Subject: New single-button clip prize machine, about 500 a year

Hello,

We run prize games in family entertainment centres and motorway services, and we pay for every repair ourselves. We'd like you to design a single-button clip prize machine. Small plush toys hang from clips on a turning wheel behind glass. The player pays, watches and presses once. If the timing is right, a toy drops and comes out at a hatch.

We want forty toys on show, each up to 150 mm long and 100 g, so 4 kg in all. One attendant must reload them all from the front, without tools or menus. Price and payout are set behind a lock, and coins and prizes are counted. One key should fit the whole machine.

It has to roll through an 800 x 2100 mm doorway, stand no deeper than 1050 mm and weigh under 125 kg empty. Halls are dry and heated, open twelve hours a day. Players lean on the controls with 500 N, and attendants lean a hand on the floor inside with 200 N. Children will reach up through the hatch; they mustn't get at toys or cash. Opening the glass must stop whatever moves.

It runs from 110 or 230 V through a standard C14 inlet, draws no more than 120 W and meets IEC 60335-2-82. It must take our usual 12 V coin acceptor: front plate 124 x 64 mm, body 100 x 40 mm and 85 mm deep, four M4 bolts on 106 x 50 mm.

Outside glass gets broken and game parts wear, so both must be changed on site with hand tools.

This is a mid-priced machine: sturdy and bright, with nothing spent where nobody looks. We understand that you have machining, sheet metal, welding, woodwork and coating in house, and suppliers for castings, mouldings, extrusions, rubber, springs, formed plastics, glass, wiring and circuit boards. Use whatever suits.

Regards,
Operations, Games Division

The designer's answer:

## What the doorway leaves for the wheel

The 800 mm doorway sets a body 720 mm wide. Inside the side panes, 352 mm remains each way from the middle. A clip circle of radius 266 mm gives forty clips a pitch of 42 mm and leaves about 90 mm from the hanging point to the side glass.

The load cases are 4 kg of toys, 500 N at the console's edge, 200 N on the deck, a wheel held still by a hand, and a strike on a jammed clip.

| Choice | Taken | Set aside, and why |
|---|---|---|
| Wheel support | hung from the roof, 75 mm below the drive box | column from the deck: over 500 mm tall, and the striker would be aimed across two structures |
| Striker | crank on a gearmotor | solenoid: pull fades over a 54 mm stroke, and it ends with a bang |
| Reloading | slip coupling, wheel turned by hand | rigid coupling: the worm gear locks the wheel |
| Cabinet | welded 1.2 mm steel | board: thick walls, and lock edges that can be prised |
| Clips | moulded | bent steel: the lever's pad, hub and spring arbor would be separate pieces |

## A wheel that a hand can turn

The toys and an estimated 2.5 kg of wheel, all taken at 0.26 m, give 0.44 kg m². Reaching 5.6 rpm (0.59 rad/s) in 0.3 s takes 0.9 N m. The 12 V worm gearmotor gives 2.45 N m.

The coupling slips at 3 N m, above the motor's rating and below its estimated 4 N m peak. At the clips that is 3 / 0.266 = 11 N, so the attendant simply pushes the wheel round. The 40-slot index disc sits on the wheel's side of the coupling and keeps count.

The coupling carries no weight. The spindle runs in two 6002 bearings 70 mm apart. A jammed strike puts 29 N x 0.248 m = 7.2 N m on them, or about 100 N each, against a static rating of nearly 3 kN.

## One strike

The tip waits 48 mm above the levers, so the strike can be seen. A 27 mm crank gives 54 mm of stroke and leaves 6 mm to open the clip. The tip needs about 0.24 s to arrive, in which the wheel would move 35 mm, so the controller stops the wheel at the press.

At first contact the crank moves the pin 20 mm per radian, so the motor's 0.35 N m gives 17 N. A clip asks about 7 N.

The pin is backed by a spring of 0.8 mm wire, 4.8 mm mean diameter and 21 coils: 1.76 N/mm, compressed 10 mm, gives 17.6 N. On a jammed lever it yields 6 of its 8 mm and reaches 29 N. The crank then needs about 0.36 N m for a moment, against an estimated 0.9 N m peak.

The coupling can stop the wheel in 0.44 x 0.59 / 3 = 0.09 s, before the tip arrives. If the motor then turns the wheel with the pin down, the coupling limits the side force to 12 N. On 19 mm of 2.5 mm pin that is 150 MPa, which stainless 303 bears.

## A clip that lets go

Pressing the pad 18 mm inside the pivot turns the lever about 21 degrees and moves its toe 17 mm outward. The toe slopes 15 degrees when shut, so the loop rests against the fixed jaw. Open, it slopes 36 degrees and the loop slides off. The volume is 20,000 bases and 20,000 levers a year, which pays for moulds. One screw and a peg hold each clip, so a broken one is changed alone.

## Cabinet, roof and glass

The roof, with drives, wheel and toys, is about 25 kg, centred some 390 mm ahead of two rear posts. Each post, of 40 x 80 x 1.2 section, sees 48 N m: 11 MPa at the right one's loom slot. Their feet stand on the 1.2 mm deck plate, which is far softer, so the roof has to be propped in front too. Players break clear parts, so steel alone must hold it: behind each clear front corner stands an angle of 2 mm steel, 22 x 25 mm, welded to the deck plate and reaching up to the roof's front rail. It is 0.72 m ahead of the posts and carries about 48 / 0.72 = 67 N. A flat strip 25 mm wide would buckle at about 55 N. The front wall holds the sheet 9.5 mm from the angle's ends: 0.64 N m, or about 106 MPa in a width of 25 mm.

The console's bolts pass through two 2 mm channels between the band's floor and the deck plate. 500 N at 150 mm, midway along the console, gives 670 N a bolt and 14 N m in each channel, about 110 MPa at the bolt hole. At a front corner nearly all of it falls on one channel: 27 N m and about 200 MPa, where DC01 may yield at 140. The channels must be deeper. For tipping, 500 N x 0.26 m = 130 N m stands against 1,089 N x 0.28 m = 305 N m, with the weight taken at mid-depth.

The deck's ribs bridge a 320 mm opening in the plate: 200 N gives 16 N m and 13 MPa in a 5 x 38.5 mm rib. The front ends of the five shorter ribs stand on a strip of 1.2 mm plate that crosses the cabinet. Alone the strip fails: 200 N midway along its 0.7 m gives 35 N m, or 1,500 MPa in a width of 97 mm. So a channel of 2 mm steel, 40 mm wide and 25 mm deep, is welded under it across the cabinet. Its section modulus is 620 mm³ without the plate's help, which makes 56 MPa. The two longer ribs end on bare 1.2 mm plate and bear on it some 55 mm behind the front wall: 200 N there gives 11 N m, or about 370 MPa in a width of 125 mm. That edge needs a stiffener too, and the plate under the ribs' rear ends has yet to be worked out. The console loom's connector sticks to the channel's underside.

The glass door has no stay; at 138 degrees its clamp meets the clear corner, which steel shoes back at both ends. A knock then levers glass against corner and can shatter either over the attendant. A stay from the roof must stop the door sooner; its fixing to the glass has to be worked out.

## Keeping arms out of the toys

The hatch is 208 mm square. Its flap lifts inward to 89 degrees and then lies under the chute. A sloping baffle starts about 27 mm forward of the raised flap's end, so the two overlap in plan. The throat past the baffle is about 176 mm, enough for a 150 mm toy. A closed bin separates the hatch from the cash box.

## Pieces, materials and processes

| Pieces | Material | Process and what it asks |
|---|---|---|
| Cabinet, roof, steel doors, drive cradle | DC01, 0.6 to 3 mm | laser and brake; inside bends equal the gauge; powder coated |
| Posts, coin guide | S235 box section | sawn |
| Chute, bin, tray, cash box | galvanised DX51D | laser and brake; left bare |
| Corners, fence | acrylic | laser, bent hot |
| Headers, sign, hatch trim, arrow | acrylic | laser; the arrow's bores drilled |
| Deck, wheel | ABS | vacuum formed: draft and round corners; 500 a year doesn't carry large moulds |
| Clip bases, levers | acetal | injection moulded: 1 degree of draft on most walls |
| Housing, hub, spacers | aluminium 6061-T6 | turned; both bearing seats in one chucking |
| Spindle | steel C45 | turned; keyway and pin hole cut in one set-up |
| Rod and pin; crank; link | stainless 303; free-cutting steel; brass | turned; turned; laser and reamed |
| Springs | spring steel | coiled |

Bought: motors, coupling, bearings, toughened glass, mirror, locks, castors, lights, supply and button.

## Power and looms

Mains goes only to an enclosed 12 V, 150 W supply. Straps earth the lower and rear doors. One loom climbs inside the right post; its 24 x 48 mm slots pass the finished 35 x 13 mm plug. A second loom serves the console. The hub light stands still, so no slip ring is needed. A reed switch at the glass door drops the relay that feeds both motors.

## Building and repairing

Weld and coat the cabinet, then fit castors, bin, doors, console, electrics and chute. Both drives are built in one cradle on the bench and screwed into the roof, followed by the wheel. Mirror, deck and clear corners go in first; then the roof goes onto the posts and the two steel props, with four M6 screws in the posts, and the side panes and glass door follow.

With its bead off and its silicone cut, a side pane lifts 13 mm into a pocket and its foot swings out over the band, so the roof stays on. The carousel motor leaves sideways with its bridge.

## Check against the brief

| Target | Verdict |
|---|---|
| Doorway 800 x 2100 | met: 720 x 1907; 750 with brake pedals turned out |
| Depth 1050 | met: 946, console light to inlet, which leaves 104 for the mains plug |
| Under 125 kg | estimated at 111 kg without cables; to be weighed |
| Forty toys, 150 mm, 100 g | forty clips: met; toys broader than about 41 mm press on their neighbours, so the buyer must tell us their width; release from a full wheel to be tested |
| Reloading from the front | not met yet: 11 N turns the wheel, but the glass door needs its stay |
| Price, payout, counts | panel and counters fitted; payout to be tested |
| One key | met: four locks keyed alike |
| 500 N on the controls | tipping met: 130 N m against 305; channels not met with the load at a corner; the console's 5 mm acrylic cover to be load tested |
| 200 N on the deck | ribs and cross channel hold by calculation, the plate under the longer ribs' front ends doesn't, and that under the rear ends has yet to be worked out; to be load tested once stiffened |
| Hatch security | to be tested with an arm probe |
| Glass stops motion | the door switch cuts both motors; stopping time to be tested |
| 110 or 230 V, C14 | met: C14 inlet rated 10 A, for 3 A at 110 V and 1.7 A at 230 V |
| 120 W | lights take 78 W; total to be measured |
| IEC 60335-2-82 | to be tested |
| Coin acceptor | met: cut-out 101 x 41, bolts on 106 x 50 |
| Outside glass and game parts on site | side panes met: they lift 13 mm, and the band's rim asks 10.5; glass door, clips and drives unclamp or unscrew; clear corners not met while the roof must come off |
| Twelve hours a day | motor life to be tested |
| Mid price, 500 a year | not costed |

Trade-offs that I accept:
- A blind press finds a lever in about 18 of every 39 mm, counting the pin's own width, or nearly half the time, so price and control settings must hold the payout.
- The mirror is taped in, and changing it means taking the roof off.
- The bearings have only their shields against dust.

Open points, missing from the model that follows and holding up its release:
- the glass door's stay
- deeper channels behind the console
- a stiffener under the longer ribs' front ends, and under the rear ends if the plate there proves too weak
- clear corners that can be changed with the roof on

design.py (build123d, millimetres) builds the pieces and their assembly, and ends with product, the parts list, where each made piece names the folder of its shop programs. Part 1 of 4:

FILE: design.py
"""Single-button clip prize machine: a carousel of forty sprung clips and a crank-driven pusher in a glazed steel cabinet."""
import math

from build123d import *


# ---------------------------------------------------------------- sheet gauges; an inside bend radius equals the gauge unless another is given
THIN, T, THICK, HEAVY = 0.8, 1.2, 2.0, 3.0
LAP = 15  # flanges for spot welds
PILOT, SHEET_HOLE = 2.7, 4.0  # for 3.5 tapping screws
CLEAR = {3: 3.4, 4: 4.5, 5: 5.5, 6: 6.6}
CLINCH = {3: (4.2, 6.3, 1.5), 4: (5.4, 7.9, 2), 6: (8.7, 11, 4)}  # shank, body, height
INSERT_HOLE, STUD_FLANGE = 4, 0.8  # M3 heat-set insert; ISO 13918 weld stud

# ---------------------------------------------------------------- cabinet
X, Y = 360, 390  # half width and half depth
XI, YI = X - T, Y - T
PLINTH_Z, PLINTH_TOP, NECK_H, NECK_IN = 85, 116, 64, 25
CABINET_Z, CABINET_TOP = PLINTH_TOP + NECK_H, 657
BAND_Z, BAND_TOP, DECK_Z = CABINET_TOP + NECK_H, 887, 875
FASCIA_Z, GLAZING_TOP, ROOF_TOP = 1648, 1665, 1728
CEILING = ROOF_TOP - T
CASTOR_X, CASTOR_Y, CASTOR_BOLTS, CASTOR_PLATE, CASTOR_D, CASTOR_W, TRAIL = 295, 305, 52, 2.5, 63, 28, 24
RAIL_W, RAIL_L, RAIL_WINDOWS = 86, 712, (-165, -55, 55, 165)
WELL_X, WELL_BACK = 325, 355  # the opening in the waist
POST_W, POST_D, POST_WALL, POST_PLAY, BACK_T = 40, 80, 1.2, 0.4, 0.6
POST_X, BACK_Y = XI - POST_PLAY - POST_W / 2, YI - POST_PLAY - BACK_T
POST_Y, POST_MID, POST_H = BACK_Y - POST_D, BACK_Y - POST_D / 2, CEILING - HEAVY - DECK_Z
CAP_SCREWS = [(0, -22), (0, 22)]
LOOM_SLOT, LOOM_Z = (24, 48), 1693  # with its grommet it passes the finished loom's 16-way plug, 35 x 13
SERVICE_W, SERVICE_H, SERVICE_Z = 536, 316, 450  # the keyed rear door
INLET_X, INLET_Z, INLET_W, INLET_H, INLET_SCREWS = -290, 235, 47.5, 27.5, [(0, -20), (0, 20)]  # C14 inlet with switch and fuse
EARTH_X, PANEL_STUD_X, WALL_STUD = -335, -230, (-320, 570)
SPEAKER_X, SPEAKER_Z, SPEAKER_STUDS, GRILLE_PITCH, GRILLE_HOLE = -268, 790, 63, 9.4, 3.5
LIGHT_W, LIGHT_H, ROOF_LIGHT_H = 10, 9, 12
LEAD_HOLE, GROMMET_PANEL, LEAD_DROP, LIGHT_LEAD, FLOOR_LEAD = 6, 1.5, 6, (X - NECK_IN, 300), (305, 300)  # grommet holes for the lights' leads

# ---------------------------------------------------------------- steel doors
DOOR_GAP, DOOR_DEPTH, PIVOT_IN, PIVOT_DEEP, END_PLAY = 2, 13.5, 10, 8, 1.5
PIVOT_D, PIVOT_HOLE = 4, 4.7  # the spring pin is 4.5 across where it stands free
DOOR_W, DOOR_H, DOOR_Z, LOCK_IN = 660, 418, 420, 32
DOOR_LOCK_X, SERVICE_LOCK_X = DOOR_W / 2 - LOCK_IN, SERVICE_W / 2 - LOCK_IN
KEEPER_L, LONG_KEEPER_L, STIFFENER_X, STIFFENER_L = 44, 310, 240, 400
COIN_DOOR_W, COIN_DOOR_H, COIN_DOOR_X, COIN_DOOR_Z, COIN_LOCK_X = 115, 126, 230.5, 790, -34.5
ACCEPTOR_X, ACCEPTOR_W, ACCEPTOR_H, ACCEPTOR_T, ACCEPTOR_DEEP = 15.5, 64, 124, 3, 85
ACCEPTOR_BOLTS, ACCEPTOR_SEAT = [(x, y) for x in (-25, 25) for y in (-53, 53)], 1.4  # the plate's thickness under the bolts' sunk heads
LOCK_D, LOCK_FLATS, LOCK_L, LOCK_GRIP = 19, 16, 16, 16.2  # cam lock, 19 mm barrel
HATCH, HATCH_Y, BEZEL, BEZEL_R, BEZEL_T = 208, -65, 262, 20, 10
BEZEL_SCREWS = [(x, y) for x in (-124, 124) for y in (-80, 80)]
TAPE_AT, TAPE_END, TAPE_LEAD = 113, -95, (-118, -101)  # the light tape's channel in the bezel
TRUNK, TRUNK_X = (60, 16, 13), -111  # covers the tape's lead until it is outside the bin
FLAP_W, FLAP_L, FLAP_T, FLAP_Y, FLAP_DEEP = 216, 232, 5, 55, 4.2
EAR_X, EAR_NEAR, EAR_FAR = 150, 150, 190  # the flap's ears stop it on the trims of the chute's sides, far from its hinge
LEAF, FLAP_STUDS, HINGE_STUDS = 1, [(x, -12) for x in (-75, 0, 75)], [(x, 12) for x in (-80, 0, 80)]
LEAF_FACE = FLAP_DEEP - T  # from the hinge's axis toward the player
FLAP_FACE, FLAP_BACK = LEAF_FACE - LEAF, LEAF_FACE - LEAF - FLAP_T
DOOR_STUD = (-280, 150)  # earth

# ---------------------------------------------------------------- glazing
GLASS, SEALANT, MIRROR, MIRROR_SEEN = 5, 0.5, (630, 3, 786), 566
PANE_ROOM, PANE_LAP = 1.5, 8  # the panes' soft edge channel
PANE_W, PANE_H, POCKET_TOP = 692, 781, 1683  # +-2; with its bead off, a pane lifts 13 into the pocket over it, and its foot swings out over the band
PANE_X, POST_SIDE = XI - PANE_ROOM, POST_X - POST_W / 2
BEAD_X, BEAD_Z, BEAD_L = PANE_X - GLASS - PANE_ROOM, 1272, 704
PANE_SCREWS, MIRROR_SCREWS = [(329, z) for z in (-335, 0, 335)], [(324, z) for z in (-311, 0, 311)]
CLAMP_L, CLAMP_H, CLAMP_T, CLAMP_FLOOR, CLAMP_SPARE = 78, 40, 13, 6, 2  # the glass stands clear of each clamp's floor; the upper clamp is slid on it to set the end play
SOCKET_D, SOCKET_L, SOCKET_BORE, SOCKET_DEEP, SOCKET_HOLE, SOCKET_MOUTH = 12.5, 17, 5.3, 11, 7, 8  # for the clamps' pins
GLASS_DOOR_W, GLASS_PIVOT = 564, (-276, -382.5)
GLASS_DOOR_Z, GLASS_DOOR_TOP = DECK_Z + SOCKET_L + CLAMP_FLOOR, GLAZING_TOP - SOCKET_L - END_PLAY - CLAMP_FLOOR
GLASS_LOCK = (252, 1259)
GLASS_HOLE, LINER, LINER_D, LINER_WASHER = 25, 1, 32, 1.5  # nylon and rubber keep the lock's metal off the glass
JAMB_X, JAMB_Y, SHOE_L, SHOE_H, PROP_L = 286, -358, 44, 12, 25
STOP_X, STOP_L, STOP_H, BUFFER_W, BUFFER_T = 20, 430, 29, 8, 2
HEADER_Z, HEADER_T, HEADER_X, HEADER_Y, HEADER_SCREW_Z = 1560, 3, BEAD_X - 2 * T, -349, 1655
SIDE_HEADER_Y, SIDE_HEADER_L = -22, 646
HEADER_SCREWS = (-280, 0, 280)
SIGN_W, SIGN_TOP, SIGN_Y, SIGN_T, SIGN_R, SIGN_SCREW_Z = 694, 1907, -360, 5, 10, 22
SIGN_SCREWS, SIGN_FEET, SIGN_FOOT_Y = (-240, -80, 80, 240), (-200, 0, 200), -338
ROOF_LEAD = (240, 344)
BAR_YS, BAR_L = (-315, 230), 450
REED_X, REED_Y, REED_LEAD = GLASS_LOCK[0], -375, (207, -359.5)  # the door switch, over the door's opening edge

# ---------------------------------------------------------------- deck and chute
DECK_H, DECK_WALL, DECK_DRAFT, DECK_R, DECK_EDGE, DECK_BED = 40, 2.5, 4, 16, 10, 1
DECK_OUTLINE = [(165, -60), (165, -356), (350, -356), (350, 300), (311, 300), (311, 382)]
RIB_T, RIB_PITCH, RIB_BACK, RIB_L, LONG_RIB_L = 5, 88, 368, 414, 710  # cemented under the deck, and standing on the deck plate
CHANNEL_Y, CHANNEL_H = -20, 25  # under the deck plate, where the shorter ribs end
CHUTE_X, CHUTE_Y, CHUTE_D, CHUTE_Z, CHUTE_FLANGE = 144, -219, 278, 476, 162
CHUTE_FRONT, CHUTE_BACK, CHUTE_WAY = CHUTE_Y - CHUTE_D / 2, CHUTE_Y + CHUTE_D / 2, 147.5
CHUTE_SCREW_X, CHUTE_SCREWS = 155, (-100, 100)
CHUTE_LIP = CHUTE_Z + 7  # the chute's front ends clear of the raised flap
BAFFLE_Y, BAFFLE_Z, BAFFLE_SLOPE, BAFFLE_L = -179, 560, 42, 131
BIN_X, BIN_FRONT, BIN_BACK, BIN_TOP = 156, 2.5 - YI, 40, 503  # the door shuts its mouth; behind the flap's sweep there is room for a prize of 205
BIN_Y, BIN_Z, BIN_SLOPE, BIN_LIP, BIN_L = -384.5, 226, 8, 13, 431  # the floor's front edge; its lip stands under the flap
BIN_BACK_Z, BIN_DEEP = BIN_Z + (BIN_BACK - BIN_Y) * math.tan(math.radians(BIN_SLOPE)) + 0.3, BIN_BACK - BIN_FRONT
BIN_FOOT_Y, BIN_NOSE_Z, BIN_SCREW_X, BIN_SCREWS, BIN_PLAY = -372, 216, BIN_X + 8.5, (-340, 10), 4
SIDE_TRIM, CROSS_TRIM, TRIM_WALL = 240, 280, 1  # on the edges that a hand can reach
FLAP_SWING = round(math.degrees(math.acos((DOOR_Z + FLAP_Y - CHUTE_Z + TRIM_WALL) / math.hypot(EAR_NEAR, FLAP_BACK)) + math.atan(FLAP_BACK / EAR_NEAR)), 2)
FENCE_Z, FENCE_TOP, FENCE_T, FENCE_SCREW_Z = 847, 946, 3, 860
BEAM_Y, BEAM_Z, BEAM_L, BEAM_PITCH, BEAM_SCREWS = -257, 530, 170, 20, (-60, 60)  # nine beams across the throat ahead of the baffle
COIN_AT, COIN_GUIDE, COIN_GUIDE_Z = (COIN_DOOR_X + ACCEPTOR_X, -330), (30, 50, 1.2), 330
CASH_BOX, CASH_BOX_Y, CASH_PLAY, CASH_GUIDE_L, CASH_GUIDE_H = (140, 200, 100), -270, 3, 120, 20

# ---------------------------------------------------------------- console
CONSOLE_W, CONSOLE_D, CONSOLE_H, CONSOLE_R, CONSOLE_Z, CONSOLE_COVER = 306, 150, 96, 45, 740, 5
CONSOLE_MID, NEON_H = 50.5, 18
CONSOLE_BOLT_X, CONSOLE_BOLT_ZS, CONSOLE_LEAD = 134, (20, 76), (-CONSOLE_W / 2 - LIGHT_W / 2, CONSOLE_Z + CONSOLE_MID)
CONSOLE_BOLTS = [(s * CONSOLE_BOLT_X, z) for s in (-1, 1) for z in CONSOLE_BOLT_ZS]
COVER_SCREWS = [(x, y) for s in (-1, 1) for x, y in ((s * 90, -12), (s * 90, -139), (s * 142, -55))]
BUTTON_AT, BUTTON_D, BUTTON_THREAD, BUTTON_TRAVEL = (62, -76), 80, 24, 3
DISPLAY_AT, DISPLAY, DISPLAY_HOLES = (-58, -76), (70, 34), [(-43, 0), (43, 0)]
GLOW_W, GLOW_IN, GLOW_OUT, GLOW_BAR, GLOW_LEG = 144, 16.5, 35.5, 11, 20

# ---------------------------------------------------------------- carousel
AXIS_Y, BOX_Z, BOX_X, BOX_FRONT, BOX_BACK, BOX_TOP = -22, 1562, 61, -234, 55, 1706
BOX_FLOOR, BOX_BOLT_X, MEMBER_W = BOX_Z + THICK, 75, 40
MEMBER_YS = (BOX_FRONT + MEMBER_W / 2, BOX_BACK - MEMBER_W / 2)
BOX_COVER_SCREWS, BOX_COVER_Z = (-110, 0, 110), 13
SPINDLE_D, BEARING_D, BEARING_W, BEARING_Z, BEARING_SPAN = 15, 32, 9, 1497, 70  # 6002-2Z
BEARING_SEAT, BEARING_RELIEF = BEARING_D + 0.02, BEARING_D + 0.6  # H7: the outer rings stand still and slide in by hand; the bore is relieved between them
HOUSING_D, HOUSING_LIP, HOUSING_TOP, FLANGE_D, FLANGE_T, BOLT_CIRCLE = 44, 2, 1580, 76, 8, 60
CIRCLIP_Z, CIRCLIP_GROOVE, CIRCLIP_T = BEARING_Z + BEARING_SPAN + BEARING_W + 0.3, 33.7, 1.2  # DIN 472, 32
COLLAR_D, COLLAR_H, SPACER_H, SPACER_BORE = 20, 3, 6, 15.25
OUTER_SPACER_D, OUTER_SPACER_BORE, OUTER_SPACER_L = 31.6, 28, BEARING_SPAN - BEARING_W - 0.2  # shorter than the inner one, so that the balls are not preloaded
DISC_Z, DISC_D = BEARING_Z + BEARING_SPAN + BEARING_W + SPACER_H, 84
SEAT_TOP, KEY_W, KEY_FLOOR = DISC_Z + THICK + SPACER_H / 2, 4, 6.1  # the keyway clocks the index disc to the hub's pin, and so to the clips
THREAD_TOP, STUB_D, STUB_TOP = 1606, 8, 1620
COUPLING_Z, COUPLING_D, COUPLING_L, COUPLING_HUB = 1607, 36, 34, 14  # it slips at 3 N m, 11 N at the rim: the operator turns the wheel by hand to refill it
BRIDGE_TOP, BRIDGE_L, BRIDGE_W = 1647, 104, 60
BRIDGE_SCREWS = [(x, y) for x in (-18, 18) for y in (-64.5, 64.5)]
WORM_SCREWS = [(x, y) for x in (-14, 14) for y in (-30, 10)]  # 58 x 40 gearmotor face, M4 on 40 x 28
INDEX_SCREWS = [(51, y) for y in (-16, 16)]
SLEEVE_D, SLEEVE_WALL, SLEEVE_Z, RING_R = 100, 3, 1490, 41.5
RING_SCREWS, RING_LEAD, RING_LEAD_R = (90, 210, 330), 165, 42.5  # degrees, and the hub light's lead
WHEEL_TOP, WHEEL_RIM, WHEEL_R, WHEEL_SKIRT, WHEEL_WALL = 1487, 1422, 254.5, 20, 4.4
WHEEL_CONE = [(46, 0), (66, -19), (95, -31), (212, WHEEL_RIM - WHEEL_TOP)]
HUB_T, HUB_BOSS, HUB_HOLE, HUB_L, HUB_PIN, HUB_PIN_Z = 7, 30, 30.5, 25, 4, -15
CAP_D, CAP_T, CAP_Z = 214, 2, 1447

# ---------------------------------------------------------------- clips: x outward, y along the rim, the pivot at the origin
CLIPS, CLIP_R, CLIP_W, CLIP_WALL, CLIP_ROOM, CLIP_DRAFT = 40, 266, 16, 2.2, 6.8, 1
CLIP_PLATE, CLIP_EAR, CLIP_SCREW_X, CLIP_PAD, CLIP_JAW, CLIP_PIN = 2.5, 2.5, -37, -30, -46, 2
CLIP_BOSS, CLIP_PILOT, CLIP_HOLE, CLIP_PEG, CLIP_PEG_X = 10.5, 2.4, 3.2, 3, -23  # for a 2.9 tapping screw, and a peg against turning
CLIP_SEAT = -CLIP_ROOM - CLIP_PLATE
CLIP_Z = WHEEL_RIM - CLIP_SEAT
CLIP_OPEN = round(2 * math.degrees(math.atan(CLIP_ROOM / -CLIP_PAD)), 1)
COIL_WIRE, COIL_R, COIL_PITCH, COIL_LEG, COIL_SPLAY, COIL_Y, COIL_PRELOAD = 1.0, 3.4, 1.1, 14, 12.3, 0.8, 35
COIL_WRAP = 3.5 * 360 - 2 * COIL_SPLAY

# ---------------------------------------------------------------- pusher
PUSHER_Y, ARROW_Z, ARROW_T, PIN_TIP = -270, 1507, 10, 1488
ARROW_OUTLINE = [(7, 0), (21, 18), (29, 39), (18, 49), (18, 63)]
ARROW_WINDOW = (7.5, 13, 46)  # width, floor, top
ARROW_PIN_Z, ARROW_PIN_HOLE = 55, CLIP_PIN + 0.2  # the spring pin grips the rod alone
PIN_D, PIN_HOLE, PIN_HEAD, PIN_HEAD_H, PIN_TAIL, OVERTRAVEL = 2.5, 2.6, 5.6, 3, 3.5, 8
CRANK_Z, CRANK_R, CRANK_D, CRANK_T, CRANK_HUB, CRANK_L, CRANK_Y = 1686, 27, 68, 5, 18, 12.5, -253.5
LINK_L, LINK_W, LINK_PLAY, CRANK_BUSH, WRIST_D = 72, 13, 0.3, 6, 3
BUSH_D, BUSH_BORE, LINK_EYE, MOTOR_SHAFT, HOME_HOLE = CRANK_BUSH - 0.05, 4.1, WRIST_D + 0.1, 6, 9
WRIST_Z, STROKE = CRANK_Z + CRANK_R - LINK_L, 2 * CRANK_R
ROD_D, ROD_Z, ROD_TOP, GUIDE_BUSH = 6, ARROW_Z + ARROW_WINDOW[2], 1713, 8
GUIDE_Z, GUIDE_TOP, GUIDE_Y, GUIDE_X = 1574, 1654, -283, 40
GUIDE_SCREWS = [(x, z) for x in (-51, 51) for z in (1600, 1628)]
CROSSHEAD = (30, -10.6, 12.5, 12)  # width, front, back, height
SPUR_OFFSET, SPUR_SCREWS = 7, [(s * 13.4, z) for s in (-1, 1) for z in (0.75, -14.75)]  # 37 mm gearmotor, M3 on a circle of 31
HOME_X = 27.5

# ---------------------------------------------------------------- electrics
TRAY_AT, TRAY_W, TRAY_D, TRAY_H = (-30, 225), 460, 220, 14
TRAY_Z = CABINET_Z + T
TRAY_FEET = [(x, y) for x in (-200, 200) for y in (-119, 119)]
SUPPLY_AT, SUPPLY = (-135, 20), (159, 97, 30)
SUPPLY_SCREWS = [(SUPPLY_AT[0] + x, SUPPLY_AT[1] + y) for x in (-58.5, 58.5) for y in (-38.5, 38.5)]
BOARD_AT, BOARD, STANDOFF, STANDOFF_H = (110, 40), (160, 100, 1.6), 4.2, 10
BOARD_HOLES = [(x, y) for x in (-75, 0, 75) for y in (-45, 45)]
BOARD_SOCKETS = {"supply": (-60, 38), "roof": (40, 37), "console": (40, -37), "prize": (72, -16), "counters": (-16, -40), "lights": (-38, -39), "panel": (-59, -40)}
STANDOFFS = [(BOARD_AT[0] + x, BOARD_AT[1] + y) for x, y in BOARD_HOLES]
METER_AT, METER_W, METER_H, METER_FEET = (-240, -320), 120, 190, [(-45, 22), (45, 22)]
COUNTERS, COUNTER_HOLES, KEYS_Z, LCD_Z = [(-28, 70), (28, 70)], [(-21, 0), (21, 0)], 115, 160
LCD_HOLES = [(x, y) for x in (-37.5, 37.5) for y in (-15.5, 15.5)]  # 1602 module, M2 on 75 x 31
ROOF_PLUG, BAND_PLUG = (170, 140), (200, -20)
LEAD_PLUG, LEAD_PLUGS = (22, 8, 8), [*[(110, 114 - 10 * k) for k in range(5)], *[(222, y) for y in (104, 114, 172, 184)]]  # one for each lead under the roof
CLIP_RISE, LOOM_YS, LOOM_CLIP_ZS, ROOF_RUN_X, FLOOR_RUN_X, MAINS_Y, WALL_RUN_Z = 8, (150, 320), (380, 500), 260, -200, 310, 330  # where the leads are clipped

# ================================================================ features
SKETCH_ON = {"x": (Plane.YZ, 1), "y": (Plane.XZ, -1), "z": (Plane.XY, 1)}  # sketch coordinates: (y, z), (x, z), (x, y)
CUT = Mode.SUBTRACT


def raise_sketch(sketch, axis, lo, hi, mode=Mode.ADD):
    """Extrudes a sketch that is square to the axis from lo to hi."""
    plane, way = SKETCH_ON[axis]
    extrude(plane.offset(way * lo) * sketch, amount=hi - lo, dir=plane.z_dir * way, mode=mode)


def rect(u0, u1, v0, v1, r=0):
    with BuildSketch() as s:
        with Locations(((u0 + u1) / 2, (v0 + v1) / 2)):
            RectangleRounded(abs(u1 - u0), abs(v1 - v0), r) if r else Rectangle(abs(u1 - u0), abs(v1 - v0))
    return s.sketch


def around(u, v, w, h, r=0):
    return rect(u - w / 2, u + w / 2, v - h / 2, v + h / 2, r)


def circles(d, spots=((0, 0),)):
    with BuildSketch() as s:
        with Locations(*spots):
            Circle(d / 2)
    return s.sketch


def oval(w, length):
    with BuildSketch() as s:
        SlotOverall(length, w, rotation=90)
    return s.sketch


def hexagon(flats):
    with BuildSketch() as s:
        RegularPolygon(flats / 2, 6, major_radius=False)
    return s.sketch


def outline(points, radii=None):
    """A closed polygon whose corners are rounded by the radii."""
    with BuildSketch() as s:
        with BuildLine():
            Polyline(*points, close=True)
        make_face()
        for point, r in zip(points, radii or ()):
            if r:
                fillet(s.vertices().sort_by_distance(point)[0], r)
    return s.sketch


def strip(path, t, radii=None, shave=0.0):
    """The section of a bent sheet: one face follows the path, the metal lies on its left. radii: inside each bend; shave comes off all round."""
    points = [Vector(*p) for p in path]
    ways = [(b - a).normalized() for a, b in zip(points, points[1:])]
    points[0], points[-1] = points[0] + ways[0] * shave, points[-1] - ways[-1] * shave
    lefts = [Vector(-w.Y, w.X) for w in ways]
    one, other = ([p + (a + b) * (d / (1 + a.dot(b))) for p, a, b in zip(points, [lefts[0], *lefts], [*lefts, lefts[-1]])] for d in (shave, t - shave))
    bends = [((r + shave, r + t - shave), a.cross(b).Z > 0) for r, a, b in zip(radii or [t] * len(path), ways, ways[1:])]
    near, far = [r[left] for r, left in bends], [r[not left] for r, left in bends]
    return outline(one + other[::-1], [0, *near, 0, 0, *far[::-1], 0])


def fold(axis, lo, hi, path, t, radii=None):
    raise_sketch(strip(path, t, radii), axis, lo, hi)


def holes(axis, lo, hi, d, spots=((0, 0),)):
    raise_sketch(circles(d, spots), axis, lo, hi, CUT)


def window(axis, lo, hi, sketch):
    raise_sketch(sketch, axis, lo, hi, CUT)


def pan(x, y, h, t, front=True, closed=False, relief=True):
    """A tray 2x by 2y whose outer face is z = 0, with flanges h high (below it, if negative). closed: they meet at the corners. relief: the front corners are notched."""
    way = 1 if h > 0 else -1
    fold("y", -y + 2 * t * relief, y - 2 * t, [(-x, h), (-x, 0), (x, 0), (x, h)][::way], t)
    fold("x", 2 * t - x, x - 2 * t, [(-y, h), (-y, 0), (y, 0), (y, h)][0 if front else 1:][::way], t)
    for s in (-1, 1) if closed else ():
        raise_sketch(rect(s * x, s * (x - t), t + 0.2 - y, y - t - 0.2), "z", 2 * t * way, h)
        raise_sketch(rect(t + 0.2 - x, x - t - 0.2, s * y, s * (y - t)), "z", 2 * t * way, h)


def corner_wall(x, y, h, way=1):
    """Two of a box's four walls: front and right, or (way = -1) back and left."""
    fold("z", 0, h, [(-x * way, -y * way), (x * way, -y * way), (x * way, (y - T) * way)], T)


def turned(profile, radii=None):
    """Revolves (radius, z) points about z."""
    revolve(Plane.XZ * outline(profile, radii), Axis.Z)


def ring(outer, bore, lo, hi):
    turned([(bore / 2, lo), (outer / 2, lo), (outer / 2, hi), (bore / 2, hi)])


def polar(r, degrees):
    return r * math.cos(math.radians(degrees)), r * math.sin(math.radians(degrees))


def square_of(pitch):
    return [(x * pitch / 2, y * pitch / 2) for x in (-1, 1) for y in (-1, 1)]


def moved(spots, du, dv):
    return [(u + du, v + dv) for u, v in spots]


def lock_section(play=0.0):
    with BuildSketch() as s:
        Circle((LOCK_D + play) / 2)
        Rectangle(2 * LOCK_D, LOCK_FLATS + play, mode=Mode.INTERSECT)
    return s.sketch


FLANGE_BOLTS = [polar(BOLT_CIRCLE / 2, 45 + 90 * k) for k in range(4)]
RING_HOLES, HUB_LEAD = [polar(RING_R, a) for a in RING_SCREWS], polar(RING_LEAD_R, RING_LEAD)
CLIP_ANGLES = [-90 + k * 360 / CLIPS for k in range(CLIPS)]
CLIP_HOLES, PEG_HOLES = ([polar(CLIP_R + x, a) for a in CLIP_ANGLES] for x in (CLIP_SCREW_X, CLIP_PEG_X))
BIN_FEET = [(s * BIN_SCREW_X, y) for s in (1, -1) for y in BIN_SCREWS]
CASTOR_HOLES = [spot for x in (-CASTOR_X, CASTOR_X) for spot in moved(square_of(CASTOR_BOLTS), x, 0)]


# ================================================================ welded cabinet
def make_plinth():
    with BuildPart() as p:
        pan(X, Y, PLINTH_Z - PLINTH_TOP, T, closed=True)
        window("z", -T, 0, around(0, 0, 2 * WELL_X, 2 * CASTOR_Y - RAIL_W - 30, 20))
    return p.part


def make_castor_rail():
    h = PLINTH_TOP - T - PLINTH_Z
    with BuildPart() as p:
        fold("x", -RAIL_L / 2, RAIL_L / 2, [(-RAIL_W / 2, h), (-RAIL_W / 2, 0), (RAIL_W / 2, 0), (RAIL_W / 2, h)], HEAVY)
        holes("z", 0, HEAVY, CLINCH[6][0], CASTOR_HOLES)
        for x in RAIL_WINDOWS:
            window("z", 0, HEAVY, around(x, 0, 94, 50, 12))
    return p.part


def make_neck_half():
    with BuildPart() as p:
        corner_wall(X - NECK_IN, Y - NECK_IN, NECK_H)
        holes("x", LIGHT_LEAD[0] - T, LIGHT_LEAD[0], LEAD_HOLE, [(LIGHT_LEAD[1], NECK_H - LEAD_DROP)])
    return p.part


def make_cabinet_floor():
    with BuildPart() as p:
        pan(XI, YI, LAP, T)
        holes("z", 0, T, PILOT, moved(TRAY_FEET, *TRAY_AT) + moved(METER_FEET, *METER_AT) + BIN_FEET)
        holes("z", 0, T, LEAD_HOLE, [FLOOR_LEAD])
    return p.part


def make_cabinet_front():
    with BuildPart() as p:
        corner_wall(X, Y, CABINET_TOP - CABINET_Z)
        window("y", -Y, -YI, around(0, DOOR_Z - CABINET_Z, DOOR_W + 2 * DOOR_GAP, DOOR_H + 2 * DOOR_GAP))
    return p.part


def make_cabinet_rear():
    with BuildPart() as p:
        corner_wall(X, Y, CABINET_TOP - CABINET_Z, -1)
        window("y", YI, Y, around(0, SERVICE_Z - CABINET_Z, SERVICE_W + 2 * DOOR_GAP, SERVICE_H + 2 * DOOR_GAP))
        window("y", YI, Y, around(INLET_X, INLET_Z - CABINET_Z, INLET_W, INLET_H, 1))
        holes("y", YI, Y, CLEAR[3], moved(INLET_SCREWS, INLET_X, INLET_Z - CABINET_Z))
    return p.part


def make_cabinet_top():
    with BuildPart() as p:
        pan(XI, YI, -LAP, T)
        window("z", -T, 0, outline([(-WELL_X, CHUTE_FRONT - 3), (200, CHUTE_FRONT - 3), (200, -270), (WELL_X, -270), (WELL_X, WELL_BACK), (-WELL_X, WELL_BACK)], [10] * 6))
        window("z", -T, 0, around(*COIN_AT, COIN_GUIDE[0] + 0.4, COIN_GUIDE[1] + 0.4, 1))
    return p.part


def make_band_floor():
    with BuildPart() as p:
        pan(XI, YI, LAP, T, front=False)
        window("z", 0, T, rect(-WELL_X, WELL_X, CHUTE_FRONT - 3, WELL_BACK, 10))
    return p.part


def make_band_front():
    grille = [(SPEAKER_X + (i - 3.5) * GRILLE_PITCH, SPEAKER_Z - BAND_Z + (j - 3.5) * GRILLE_PITCH) for i in range(8) for j in range(8) if not (i in (0, 7) and j in (0, 7))]
    with BuildPart() as p:
        corner_wall(X, Y, BAND_TOP - BAND_Z)
        window("y", -Y, -YI, around(COIN_DOOR_X, COIN_DOOR_Z - BAND_Z, COIN_DOOR_W + 2 * DOOR_GAP, COIN_DOOR_H + 2 * DOOR_GAP))
        holes("y", -Y, -YI, GRILLE_HOLE, grille)
        holes("y", -Y, -YI, CLEAR[4], moved(CONSOLE_BOLTS, 0, CONSOLE_Z - BAND_Z))
        window("y", -Y, -YI, around(0, CONSOLE_Z - BAND_Z + CONSOLE_MID, 200, 60, 10))  # the console's leads
        holes("y", -Y, -YI, LEAD_HOLE, moved([CONSOLE_LEAD], 0, -BAND_Z))
    return p.part


def make_backing_channel():  # carries a player who leans on the console into the band's floor and the deck plate
    with BuildPart() as p:
        fold("z", BAND_Z + T - CONSOLE_Z, DECK_Z - T - CONSOLE_Z, [(-12, 12), (-12, 0), (12, 0), (12, 12)], THICK)
        holes("y", 0, THICK, CLEAR[4], [(0, z) for z in CONSOLE_BOLT_ZS])
    return p.part


def make_band_rear():
    with BuildPart() as p:
        corner_wall(X, Y, BAND_TOP - BAND_Z, -1)
    return p.part


def make_deck_plate():
    with BuildPart() as p:
        pan(XI, YI, -LAP, T, front=False)
        window("z", -T, 0, around(0, CHUTE_Y, 2 * CHUTE_WAY, CHUTE_D + 5, 1))
        window("z", -T, 0, rect(-290, 290, 20, 340, 20))
        for s in (-1, 1):
            window("z", -T, 0, rect(s * 190, s * 315, -325, -65, 20))
        holes("z", -T, 0, PILOT, [(s * CHUTE_SCREW_X, CHUTE_Y + y) for s in (-1, 1) for y in CHUTE_SCREWS])
        window("z", -T, 0, Pos(POST_X, POST_MID) * oval(*LOOM_SLOT))
        holes("z", -T, 0, SOCKET_HOLE, [GLASS_PIVOT])
    return p.part


def make_deck_channel():  # carries the front ends of the shorter ribs
    with BuildPart() as p:
        fold("x", -RAIL_L / 2, RAIL_L / 2, [(-MEMBER_W / 2, CHANNEL_H), (-MEMBER_W / 2, 0), (MEMBER_W / 2, 0), (MEMBER_W / 2, CHANNEL_H)], THICK)
    return p.part


def box_tube(w, d, wall, length):
    raise_sketch(around(0, 0, w, d, 2 * wall), "z", 0, length)
    window("z", 0, length, around(0, 0, w - 2 * wall, d - 2 * wall, wall))


def make_post(side):
    with BuildPart() as p:
        box_tube(POST_W, POST_D, POST_WALL, POST_H)
        holes("y", -POST_D, 0, PILOT, moved(PANE_SCREWS, -POST_X, BEAD_Z - DECK_Z))
        holes("x", -POST_W, 0, PILOT, moved(MIRROR_SCREWS, -POST_MID, BEAD_Z - DECK_Z))
        if side > 0:
            window("y", -POST_D, 0, Pos(0, LOOM_Z - DECK_Z) * oval(*LOOM_SLOT))
        else:
            mirror(about=Plane.YZ, mode=Mode.REPLACE)
    return p.part


def make_right_post():
    return make_post(1)


def make_left_post():
    return make_post(-1)


def make_post_cap():
    with BuildPart() as p:
        raise_sketch(around(0, 0, POST_W - 1, POST_D - 1, 2), "z", 0, HEAVY)
        holes("z", 0, HEAVY, CLINCH[6][0], CAP_SCREWS)
    return p.part


def make_back_panel():
    with BuildPart() as p:
        raise_sketch(rect(-POST_X, POST_X, 0, POST_H), "y", 0, BACK_T)
    return p.part


def make_hinge_lug():
    with BuildPart() as p:
        raise_sketch(outline([(-26, T - PIVOT_DEEP), (26, T - PIVOT_DEEP), (26, 7), (-26, 7)], [0, 0, 6, 6]), "z", 0, HEAVY)
        holes("z", 0, HEAVY, PIVOT_D)
    return p.part


def make_keeper(length=KEEPER_L):  # the door shuts on its lip and the lock's cam turns behind it
    with BuildPart() as p:
        fold("y", -length / 2, length / 2, [(24, -T), (9, -T), (9, -DOOR_DEPTH), (-8, -DOOR_DEPTH)], THICK)
    return p.part


def make_long_keeper():  # a rebate for the lock side of each large door
    return make_keeper(LONG_KEEPER_L)


def make_door_stop():
    with BuildPart() as p:
        fold("x", -STOP_L / 2, STOP_L / 2, [(0, STOP_H), (0, 0), (12, 0)], T)
    return p.part


def make_jamb_shoe():  # stands in the angle of a jamb's end, and takes the push of the wide-open door; turned over, it serves the left side
    x, y = JAMB_X + GLASS + SEALANT, GLASS + 2 * SEALANT - YI
    with BuildPart() as p:
        fold("z", -SHOE_H / 2, SHOE_H / 2, [(x, JAMB_Y), (x, y), (x + SHOE_L, y)], THICK)
    return p.part


def make_corner_prop():  # stands behind the shoes and carries the roof's front, with a slot for the lock's cam; turned over, it serves the left side
    x, y, h = JAMB_X + GLASS + THICK + 2 * SEALANT, GLASS + THICK + 3 * SEALANT - YI, (GLAZING_TOP - DECK_Z) / 2
    cam = GLASS_PIVOT[1] - GLASS / 2 - LINER - T + LOCK_GRIP
    with BuildPart() as p:
        fold("z", -h, h, [(x, JAMB_Y), (x, y), (x + PROP_L, y)], THICK)
        window("x", x, x + THICK, rect(cam - 1, cam + 4.7, -25, 25, 2))
    return p.part


def socket_profile():
    r = SOCKET_HOLE / 2 - 0.1
    return [(r - 0.5, -SOCKET_L - 3), (r, -SOCKET_L - 2.5), (r, -SOCKET_L), (SOCKET_D / 2, -SOCKET_L)]


def make_pivot_socket():
    r = SOCKET_BORE / 2
    with BuildPart() as p:
        turned([(0, -SOCKET_L - 3), *socket_profile(), (SOCKET_D / 2, 0), (SOCKET_MOUTH / 2, 0), (r, r - SOCKET_MOUTH / 2), (r, -SOCKET_DEEP), (0, -SOCKET_DEEP - 0.6 * r)])
    return p.part


def make_coin_guide():
    with BuildPart() as p:
        box_tube(*COIN_GUIDE, BAND_Z + 9 - COIN_GUIDE_Z)
    return p.part


def make_cash_guide():  # keeps the cash box under the coin guide
    x, back = CASH_BOX[0] / 2 + CASH_PLAY, CASH_BOX[1] / 2 + CASH_PLAY
    with BuildPart() as p:
        fold("z", 0, CASH_GUIDE_H, [(-x, back - CASH_GUIDE_L), (-x, back), (x, back), (x, back - CASH_GUIDE_L)], T)
    return p.part


# ================================================================ roof
def make_roof():
    with BuildPart() as p:
        pan(X, Y, FASCIA_Z - ROOF_TOP, T, closed=True)
        holes("z", -T, 0, 8, [spot for x in (-POST_X, POST_X) for spot in moved(CAP_SCREWS, x, POST_MID)])
        holes("z", -T, 0, CLINCH[4][0], [(x, SIGN_FOOT_Y) for x in SIGN_FEET])
        holes("z", -T, 0, LEAD_HOLE, [ROOF_LEAD])
    return p.part


def make_cross_member():
    with BuildPart() as p:
        fold("x", -RAIL_L / 2, RAIL_L / 2, [(-MEMBER_W / 2, CEILING - BOX_TOP), (-MEMBER_W / 2, 0), (MEMBER_W / 2, 0), (MEMBER_W / 2, CEILING - BOX_TOP)], THICK)
        holes("z", 0, THICK, CLINCH[6][0], [(-BOX_BOLT_X, 0), (BOX_BOLT_X, 0)])
    return p.part


def make_front_rail():
    with BuildPart() as p:
        fold("x", SEALANT - BEAD_X, BEAD_X - SEALANT, [(HEADER_Y, FASCIA_Z - GLAZING_TOP), (HEADER_Y, T), (-YI, T)], T)
        holes("y", HEADER_Y - T, HEADER_Y, PILOT, [(x, HEADER_SCREW_Z - GLAZING_TOP) for x in HEADER_SCREWS])
        holes("z", 0, T, SOCKET_HOLE, [GLASS_PIVOT])
        holes("z", 0, T, LEAD_HOLE, [REED_LEAD])
    return p.part


def make_side_rail():  # the head of the side pane stands behind its flange
    with BuildPart() as p:
        fold("y", -SIDE_HEADER_L / 2, SIDE_HEADER_L / 2, [(XI, T), (HEADER_X, T), (HEADER_X, FASCIA_Z - POCKET_TOP)], T)
    return p.part


def make_header(length, screws=()):
    with BuildPart() as p:
        raise_sketch(rect(-length / 2, length / 2, 0, GLAZING_TOP - 2 - HEADER_Z, 2), "z", 0, HEADER_T)
        if screws:
            holes("z", 0, HEADER_T, 5, [(x, HEADER_SCREW_Z - HEADER_Z) for x in screws])
    return p.part


def make_front_header():
    return make_header(round(2 * HEADER_X - 2), HEADER_SCREWS)


def make_side_header():
    return make_header(SIDE_HEADER_L)


def make_sign():
    with BuildPart() as p:
        raise_sketch(outline([(-SIGN_W / 2, 0), (SIGN_W / 2, 0), (SIGN_W / 2, SIGN_TOP - ROOF_TOP), (-SIGN_W / 2, SIGN_TOP - ROOF_TOP)], [0, 0, SIGN_R, SIGN_R]), "z", 0, SIGN_T)
        holes("z", 0, SIGN_T, 5.5, [(x, SIGN_SCREW_Z) for x in SIGN_SCREWS])
    return p.part


def make_sign_bracket():
    with BuildPart() as p:
        fold("x", -263, 263, [(0, 31), (0, 0), (28, 0)], THICK)
        holes("y", 0, THICK, CLINCH[4][0], [(x, SIGN_SCREW_Z) for x in SIGN_SCREWS])
        holes("z", 0, THICK, 5, [(x, SIGN_FOOT_Y - SIGN_Y - SIGN_T) for x in SIGN_FEET])
    return p.part


# ================================================================ showcase
def make_corner(side):
    """A hot-bent clear jamb; the right one has the slot for the lock's cam."""
    path = [(side * JAMB_X, JAMB_Y), (side * JAMB_X, SEALANT - YI), (side * BEAD_X, SEALANT - YI)]
    with BuildPart() as p:
        fold("z", 0, GLAZING_TOP - DECK_Z, path[::side], GLASS)
        if side > 0:
            cam = GLASS_PIVOT[1] - GLASS / 2 - LINER - T + LOCK_GRIP
            window("x", JAMB_X, JAMB_X + GLASS, rect(cam - 1, cam + 4.7, GLASS_LOCK[1] - DECK_Z - 11, GLASS_LOCK[1] - DECK_Z + 36, 2))
    return p.part


def make_left_corner():
    return make_corner(-1)


def make_right_corner():
    return make_corner(1)


def make_pane_bead():  # turned over, it serves the left side
    with BuildPart() as p:
        fold("z", -BEAD_L / 2, BEAD_L / 2, [(BEAD_X, POST_Y - 14), (BEAD_X, POST_Y), (POST_SIDE + 2, POST_Y)], THIN)
        holes("y", POST_Y - THIN, POST_Y, SHEET_HOLE, PANE_SCREWS)
    return p.part


def make_mirror_bead():
    y = BACK_Y - MIRROR[1] - 2  # room for the mirror's foam tape, which isn't drawn
    with BuildPart() as p:
        fold("z", -BEAD_L / 2, BEAD_L / 2, [(POST_SIDE, POST_Y + 6), (POST_SIDE, y), (MIRROR_SEEN / 2, y)], THIN)
        holes("x", POST_SIDE - THIN, POST_SIDE, SHEET_HOLE, MIRROR_SCREWS)
    return p.part


def deck_plan():
    corners = DECK_OUTLINE + [(-x, y) for x, y in DECK_OUTLINE[::-1]]
    return outline(corners, [DECK_R] * len(corners))


def deck_body(inset, below=0):
    """The deck's shape, inset from its outer face and carried on below its rim."""
    with BuildPart() as p:
        with BuildSketch(Plane.XY.offset(-below)):
            add(deck_plan())
            if inset or below:
                offset(amount=below * math.tan(math.radians(DECK_DRAFT)) - inset)
        extrude(amount=DECK_H - inset + below, dir=(0, 0, 1), taper=DECK_DRAFT)
        fillet(p.edges().group_by(Axis.Z)[-1], DECK_EDGE - inset)
    return p.part


def make_deck():
    skin, room = deck_body(0), deck_body(DECK_WALL, 1)
    with BuildPart() as p:
        add(skin)
        add(room, mode=CUT)
    return p.part


def make_deck_rib(length=RIB_L):
    with BuildPart() as p:
        raise_sketch(rect(-length, 0, 0, DECK_BED + DECK_H - DECK_WALL), "x", -RIB_T / 2, RIB_T / 2)
    return p.part


def make_long_deck_rib():  # runs on under the deck's wing
    return make_deck_rib(LONG_RIB_L)


def make_fence():
    x, front, back = CHUTE_X - THIN, CHUTE_FRONT + LAP + 2 - CHUTE_Y, CHUTE_D / 2 - THIN
    with BuildPart() as p:
        fold("z", 0, FENCE_TOP - FENCE_Z, [(x, front), (x, back), (-x, back), (-x, front)], FENCE_T)
        fillet(p.edges().filter_by(Axis.X).group_by(Axis.Y)[0].group_by(Axis.Z)[-1], 12)
        holes("x", -x, x, 4.5, [(y, FENCE_SCREW_Z - FENCE_Z) for y in CHUTE_SCREWS])
    return p.part


# ================================================================ chute
def make_chute_side():
    top = DECK_Z - CHUTE_Z
    with BuildPart() as p:
        fold("y", -CHUTE_D / 2, CHUTE_D / 2, [(CHUTE_X, 0), (CHUTE_X, top), (CHUTE_FLANGE, top)], THIN)
        holes("z", top, top + THIN, SHEET_HOLE, [(CHUTE_SCREW_X, y) for y in CHUTE_SCREWS])
        holes("x", CHUTE_X - THIN, CHUTE_X, PILOT, [(y, FENCE_SCREW_Z - CHUTE_Z) for y in CHUTE_SCREWS])
        for y in (BEAM_Y - CHUTE_Y, CHUTE_Y - BEAM_Y):  # the sensor's holes, for either side of the chute
            holes("x", CHUTE_X - THIN, CHUTE_X, CLEAR[3], [(y + screw, BEAM_Z - CHUTE_Z) for screw in BEAM_SCREWS])
            holes("x", CHUTE_X - THIN, CHUTE_X, 8, [(y, BEAM_Z - CHUTE_Z)])
    return p.part


def make_chute_panel(length, x=CHUTE_X - THIN):
    """A panel between two sides, with a flange for each."""
    with BuildPart() as p:
        fold("z", 0, length, [(-x, LAP), (-x, 0), (x, 0), (x, LAP)], THIN)
    return p.part


def make_chute_front():
    return make_chute_panel(DECK_Z - CHUTE_LIP)


def make_chute_back():
    return make_chute_panel(FENCE_Z - 1 - CHUTE_Z)


def make_baffle():
    """Keeps an arm from the showcase; its tongue reaches between the back's flanges."""
    x, flanged = CHUTE_X - 3 * THIN, BAFFLE_L - LAP - 4
    panel = make_chute_panel(flanged)
    with BuildPart() as p:
        add(panel)
        raise_sketch(rect(-x, x, flanged, BAFFLE_L), "y", 0, THIN)
    return p.part


def make_bin_side(side):
    """Stands on the cabinet's floor; its nose passes over the door's lower flange, and the left one is notched for the lead's cover."""
    top = BIN_TOP - TRAY_Z
    with BuildPart() as p:
        fold("y", BIN_FOOT_Y, BIN_BACK + 3, [(BIN_X + LAP, THIN), (BIN_X, THIN), (BIN_X, top)], THIN)
        raise_sketch(rect(BIN_FRONT, BIN_FOOT_Y, BIN_NOSE_Z - TRAY_Z, top), "x", BIN_X - THIN, BIN_X)
        holes("z", 0, THIN, SHEET_HOLE, [(BIN_SCREW_X, y) for y in BIN_SCREWS])
        if side < 0:
            window("x", BIN_X - THIN, BIN_X, around(-YI, DOOR_Z + HATCH_Y + TAPE_LEAD[1] - TRAY_Z, 2 * TRUNK[2] + 4, TRUNK[1] + 5, 2))
            mirror(about=Plane.YZ, mode=Mode.REPLACE)
    return p.part


def make_right_bin_side():
    return make_bin_side(1)


def make_left_bin_side():
    return make_bin_side(-1)


def make_bin_floor():
    x = BIN_X - THIN
    with BuildPart() as p:
        fold("z", 10, BIN_L, [(-x, LAP), (-x, 0), (x, 0), (x, LAP)], THIN)
        fold("x", 2 * THIN - x, x - 2 * THIN, [(-BIN_LIP, 0), (THIN, 0), (THIN, BIN_L)], THIN)
    return p.part


def make_bin_back():
    return make_chute_panel(BIN_TOP - LAP - 0.5 - BIN_BACK_Z, BIN_X - THIN)


def make_bin_top():  # the chute hangs into its window
    with BuildPart() as p:
        pan(BIN_X - THIN, BIN_DEEP / 2, -LAP, THIN, front=False, relief=False)
        window("z", -THIN, 0, around(0, CHUTE_Y - BIN_FRONT - BIN_DEEP / 2, 2 * (CHUTE_X + BIN_PLAY), CHUTE_D + 2 * BIN_PLAY, 2))
    return p.part


def make_cash_box():
    with BuildPart() as p:
        pan(CASH_BOX[0] / 2, CASH_BOX[1] / 2, CASH_BOX[2], THIN, closed=True)
        window("y", -CASH_BOX[1] / 2, THIN - CASH_BOX[1] / 2, around(0, CASH_BOX[2] - 22, 80, 22, 10))
    return p.part

# ================================================================ doors: the face is z = 0, +z toward the player
def door_pan(w, h, hinge_side, lock_x):
    pan(w / 2, h / 2, -DOOR_DEPTH, T)
    holes("y", -h / 2, h / 2, PIVOT_HOLE, [(hinge_side * (w / 2 - PIVOT_IN), -PIVOT_DEEP)])
    window("z", -T, 0, Pos(lock_x, 0) * lock_section(0.5))


def make_lower_door():
    with BuildPart() as p:
        door_pan(DOOR_W, DOOR_H, -1, DOOR_LOCK_X)
        window("z", -T, 0, around(0, HATCH_Y, HATCH, HATCH, 2))
        holes("z", -T, 0, CLEAR[3], moved(BEZEL_SCREWS, 0, HATCH_Y))
        holes("z", -T, 0, LEAD_HOLE, moved([TAPE_LEAD], 0, HATCH_Y))  # the light tape's lead
    return p.part


def make_door_stiffener():  # closes a section along the lower door's lock side
    with BuildPart() as p:
        fold("y", -STIFFENER_L / 2, STIFFENER_L / 2, [(39, 0), (25, 0), (25, -10), (-25, -10), (-25, 0), (-39, 0)], T)
    return p.part


def make_service_panel():
    with BuildPart() as p:
        door_pan(SERVICE_W, SERVICE_H, -1, SERVICE_LOCK_X)
        with BuildSketch() as vents:
            with Locations((0, -105), (0, 105)):
                with GridLocations(90, 14, 5, 3):
                    SlotOverall(70, 4)
        extrude(vents.sketch, -T, mode=CUT)
    return p.part


def make_coin_door():
    with BuildPart() as p:
        door_pan(COIN_DOOR_W, COIN_DOOR_H, 1, COIN_LOCK_X)
        window("z", -T, 0, around(ACCEPTOR_X, 0, 41, 101, 1))
        holes("z", -T, 0, CLEAR[4], moved(ACCEPTOR_BOLTS, ACCEPTOR_X, 0))
    return p.part


def tape_channel(width):
    a = TAPE_AT + width / 2
    return strip([(a, TAPE_END), (a, a), (-a, a), (-a, TAPE_END)], width, [6 - width / 2] * 2)


def make_bezel():
    with BuildPart() as p:
        raise_sketch(around(0, 0, BEZEL, BEZEL, BEZEL_R), "z", 0, BEZEL_T)
        window("z", 0, BEZEL_T, around(0, 0, HATCH, HATCH, 2))
        window("z", 0, BEZEL_T, tape_channel(8))
        window("z", 0, BEZEL_T, around(*TAPE_LEAD, 12, 16, 2))  # room for the grommet
        holes("z", 0, BEZEL_T, INSERT_HOLE, BEZEL_SCREWS)
    return p.part


def make_bezel_face():
    with BuildPart() as p:
        raise_sketch(around(0, 0, BEZEL - 6, BEZEL - 6, BEZEL_R - 3), "z", 0, THICK)
        window("z", 0, THICK, around(0, 0, HATCH, HATCH, 2))
    return p.part


def make_flap():  # the origin lies on its hinge
    x = FLAP_W / 2
    half, radii = [(x, -FLAP_L), (x, -EAR_FAR), (EAR_X, -EAR_FAR), (EAR_X, -EAR_NEAR), (x, -EAR_NEAR), (x, -4)], [5, 10, 5, 5, 10, 5]
    with BuildPart() as p:
        raise_sketch(outline(half + [(-u, v) for u, v in half[::-1]], radii + radii[::-1]), "z", FLAP_BACK, FLAP_FACE)
        holes("z", FLAP_BACK, FLAP_FACE, 4, FLAP_STUDS)
    return p.part


# ================================================================ console: the origin lies on the band's face, under the console
def console_plan(inset, back=0):
    x, y, r = CONSOLE_W / 2 - inset, inset - CONSOLE_D, CONSOLE_R - inset
    return outline([(-x, y), (x, y), (x, -back), (-x, -back)], [r, r, 2, 2])


def glow_window(way):
    x, knee = GLOW_W / 2, GLOW_W / 2 - GLOW_LEG
    points = [(x, GLOW_IN), (x, GLOW_OUT), (-x, GLOW_OUT), (-x, GLOW_IN), (-knee, GLOW_IN), (5 - knee, GLOW_OUT - GLOW_BAR), (knee - 5, GLOW_OUT - GLOW_BAR), (knee, GLOW_IN)]
    return outline([(u, CONSOLE_MID + way * v) for u, v in points], [1, 10, 10, 1, 1, 3, 3, 1])


def make_console_shell():
    x = CONSOLE_W / 2
    with BuildPart() as p:
        fold("z", 0, CONSOLE_H, [(30 - x, 0), (-x, 0), (-x, -CONSOLE_D), (x, -CONSOLE_D), (x, 0), (x - 30, 0)], T, [T, CONSOLE_R - T, CONSOLE_R - T, T])
        for way in (-1, 1):
            window("y", -CONSOLE_D, T - CONSOLE_D, glow_window(way))
        holes("y", -T, 0, CLEAR[4], CONSOLE_BOLTS)
    return p.part


def make_console_cheek():
    with BuildPart() as p:
        raise_sketch(rect(-16.5, 16.5, T, CONSOLE_H - T), "y", -HEAVY, 0)
        holes("y", -HEAVY, 0, CLINCH[4][0], [(0, z) for z in CONSOLE_BOLT_ZS])
    return p.part


def make_console_floor():
    with BuildPart() as p:
        raise_sketch(console_plan(T, T), "z", 0, T)
    return p.part


def make_console_frame():
    with BuildPart() as p:
        raise_sketch(console_plan(T, T), "z", 0, T)
        window("z", 0, T, rect(-128, 128, -126, -24, 25))
        holes("z", 0, T, PILOT, COVER_SCREWS)
    return p.part


def make_console_cover():
    with BuildPart() as p:
        raise_sketch(console_plan(0, 0.5), "z", 0, CONSOLE_COVER)
        holes("z", 0, CONSOLE_COVER, CLEAR[4], COVER_SCREWS)
        holes("z", 0, CONSOLE_COVER, BUTTON_THREAD + 0.4, [BUTTON_AT])
        window("z", 0, CONSOLE_COVER, around(*DISPLAY_AT, DISPLAY[0] + 0.6, DISPLAY[1] + 0.6, 1))
        holes("z", 0, CONSOLE_COVER, INSERT_HOLE, moved(DISPLAY_HOLES, *DISPLAY_AT))
    return p.part


def make_diffuser():
    with BuildPart() as p:
        raise_sketch(around(0, 0, GLOW_W + 26, 2 * GLOW_OUT + 12, 3), "z", 0, HEADER_T)
    return p.part


# ================================================================ drive box: the origin lies under its floor, on the carousel's axis
def make_cradle():
    front, back, h = BOX_FRONT - AXIS_Y, BOX_BACK - AXIS_Y, BOX_TOP - BOX_Z
    bolt_ys, motor = [y - AXIS_Y for y in MEMBER_YS], CRANK_Z - BOX_Z
    with BuildPart() as p:
        fold("x", 2 * THICK - BOX_X, BOX_X - 2 * THICK, [(front + 32, h), (front, h), (front, 0), (back, 0), (back, h), (back - 32, h)], THICK)
        fold("y", front + 2 * THICK, back - 2 * THICK, [(-BOX_X, 22), (-BOX_X, 0), (BOX_X, 0), (BOX_X, 22)], THICK)
        for y, way in ((front, 1), (back, -1)):
            raise_sketch(rect(-BOX_X, BOX_X, 2 * THICK, h - 2 * THICK), "y", y, y + way * THICK)
            raise_sketch(rect(-BOX_BOLT_X - 11, BOX_BOLT_X + 11, y + way * 8, y + way * 32, 4), "z", h - THICK, h)
        holes("z", h - THICK, h, 7, [(x, y) for x in (-BOX_BOLT_X, BOX_BOLT_X) for y in bolt_ys])
        holes("z", 0, THICK, HOUSING_D + 0.3)
        holes("z", 0, THICK, CLEAR[5], FLANGE_BOLTS)
        holes("z", 0, THICK, CLEAR[4], BRIDGE_SCREWS)
        holes("z", 0, THICK, LEAD_HOLE, [HUB_LEAD])
        holes("z", 0, THICK, CLINCH[3][0], RING_HOLES)
        holes("z", 0, THICK, CLEAR[3], INDEX_SCREWS)
        holes("x", -BOX_X, BOX_X, 2.9, [((front + back) / 2 + y, BOX_COVER_Z) for y in BOX_COVER_SCREWS])
        holes("y", front, front + THICK, 12.4, [(0, motor)])
        holes("y", front, front + THICK, CLEAR[3], moved(SPUR_SCREWS, 0, motor))
        holes("y", front, front + THICK, 8.3, [(HOME_X, motor)])
        holes("y", front, front + THICK, CLINCH[4][0], moved(GUIDE_SCREWS, 0, -BOX_Z))
        window("y", back - THICK, back, around(0, motor, 70, 18, 8))  # the leads
    return p.part


def make_box_cover():
    with BuildPart() as p:
        raise_sketch(rect((BOX_FRONT - BOX_BACK) / 2, (BOX_BACK - BOX_FRONT) / 2, 0, BOX_TOP - BOX_Z - 8, 3), "z", 0, T)
        holes("z", 0, T, SHEET_HOLE, [(y, BOX_COVER_Z) for y in BOX_COVER_SCREWS])
    return p.part


def make_bridge():
    y, foot, h = BRIDGE_L / 2, BRIDGE_L / 2 + 20.5, BRIDGE_TOP - BOX_FLOOR
    with BuildPart() as p:
        fold("x", -BRIDGE_W / 2, BRIDGE_W / 2, [(foot, HEAVY), (y, HEAVY), (y, h), (-y, h), (-y, HEAVY), (-foot, HEAVY)], HEAVY)
        holes("z", 0, HEAVY, CLINCH[4][0], BRIDGE_SCREWS)
        holes("z", h - HEAVY, h, 15)
        holes("z", h - HEAVY, h, 5.2, WORM_SCREWS)  # wide, so that the coupling centres the motor
    return p.part


def housing_profiles():
    """Outside and bore, from the top down; z = 0 is the lower bearing's seat."""
    top, under, groove = HOUSING_TOP - BEARING_Z, BOX_FLOOR - BEARING_Z, CIRCLIP_Z - BEARING_Z
    r, f, b = HOUSING_D / 2, FLANGE_D / 2, BEARING_SEAT / 2
    outside = [(r - 0.5, top), (r, top - 0.5), (r, under + FLANGE_T), (f - 0.5, under + FLANGE_T), (f, under + FLANGE_T - 0.5), (f, under), (r, under), (r, 1 - HOUSING_LIP), (r - 1, -HOUSING_LIP)]
    bore = [(b + 0.7, top), (b, top - 0.7), (b, groove + CIRCLIP_T + 0.1), (CIRCLIP_GROOVE / 2, groove + CIRCLIP_T + 0.1), (CIRCLIP_GROOVE / 2, groove), (b, groove),
            (b, BEARING_SPAN), (BEARING_RELIEF / 2, BEARING_SPAN - 2), (BEARING_RELIEF / 2, BEARING_W + 2), (b, BEARING_W), (b, 0), (b - 2, 0), (b - 2, -HOUSING_LIP)]
    return outside, bore


def make_housing():
    outside, bore = housing_profiles()
    with BuildPart() as p:
        turned(outside + bore[::-1])
        holes("z", BOX_FLOOR - BEARING_Z, BOX_FLOOR - BEARING_Z + FLANGE_T, 5, FLANGE_BOLTS)
    return p.part


def spindle_profiles():
    """The ends above and below the collar, each from its tip; z = 0 is the collar's top."""
    r, stub, tip, end, neck, low = SPINDLE_D / 2, STUB_D / 2, STUB_TOP - BEARING_Z, THREAD_TOP - BEARING_Z, SEAT_TOP - BEARING_Z, CAP_Z - BEARING_Z
    upper = [(stub - 0.5, tip), (stub, tip - 0.5), (stub, end), (4.8, end), (6, end - 1.2), (6, neck + 3), (4.8, neck + 3), (4.8, neck), (r - 0.4, neck), (r, neck - 0.4), (r, 0), (COLLAR_D / 2, 0)]
    lower = [(r - 0.72, low), (r - 0.02, low + 0.7), (r - 0.02, -COLLAR_H), (COLLAR_D / 2, -COLLAR_H)]
    return upper, lower
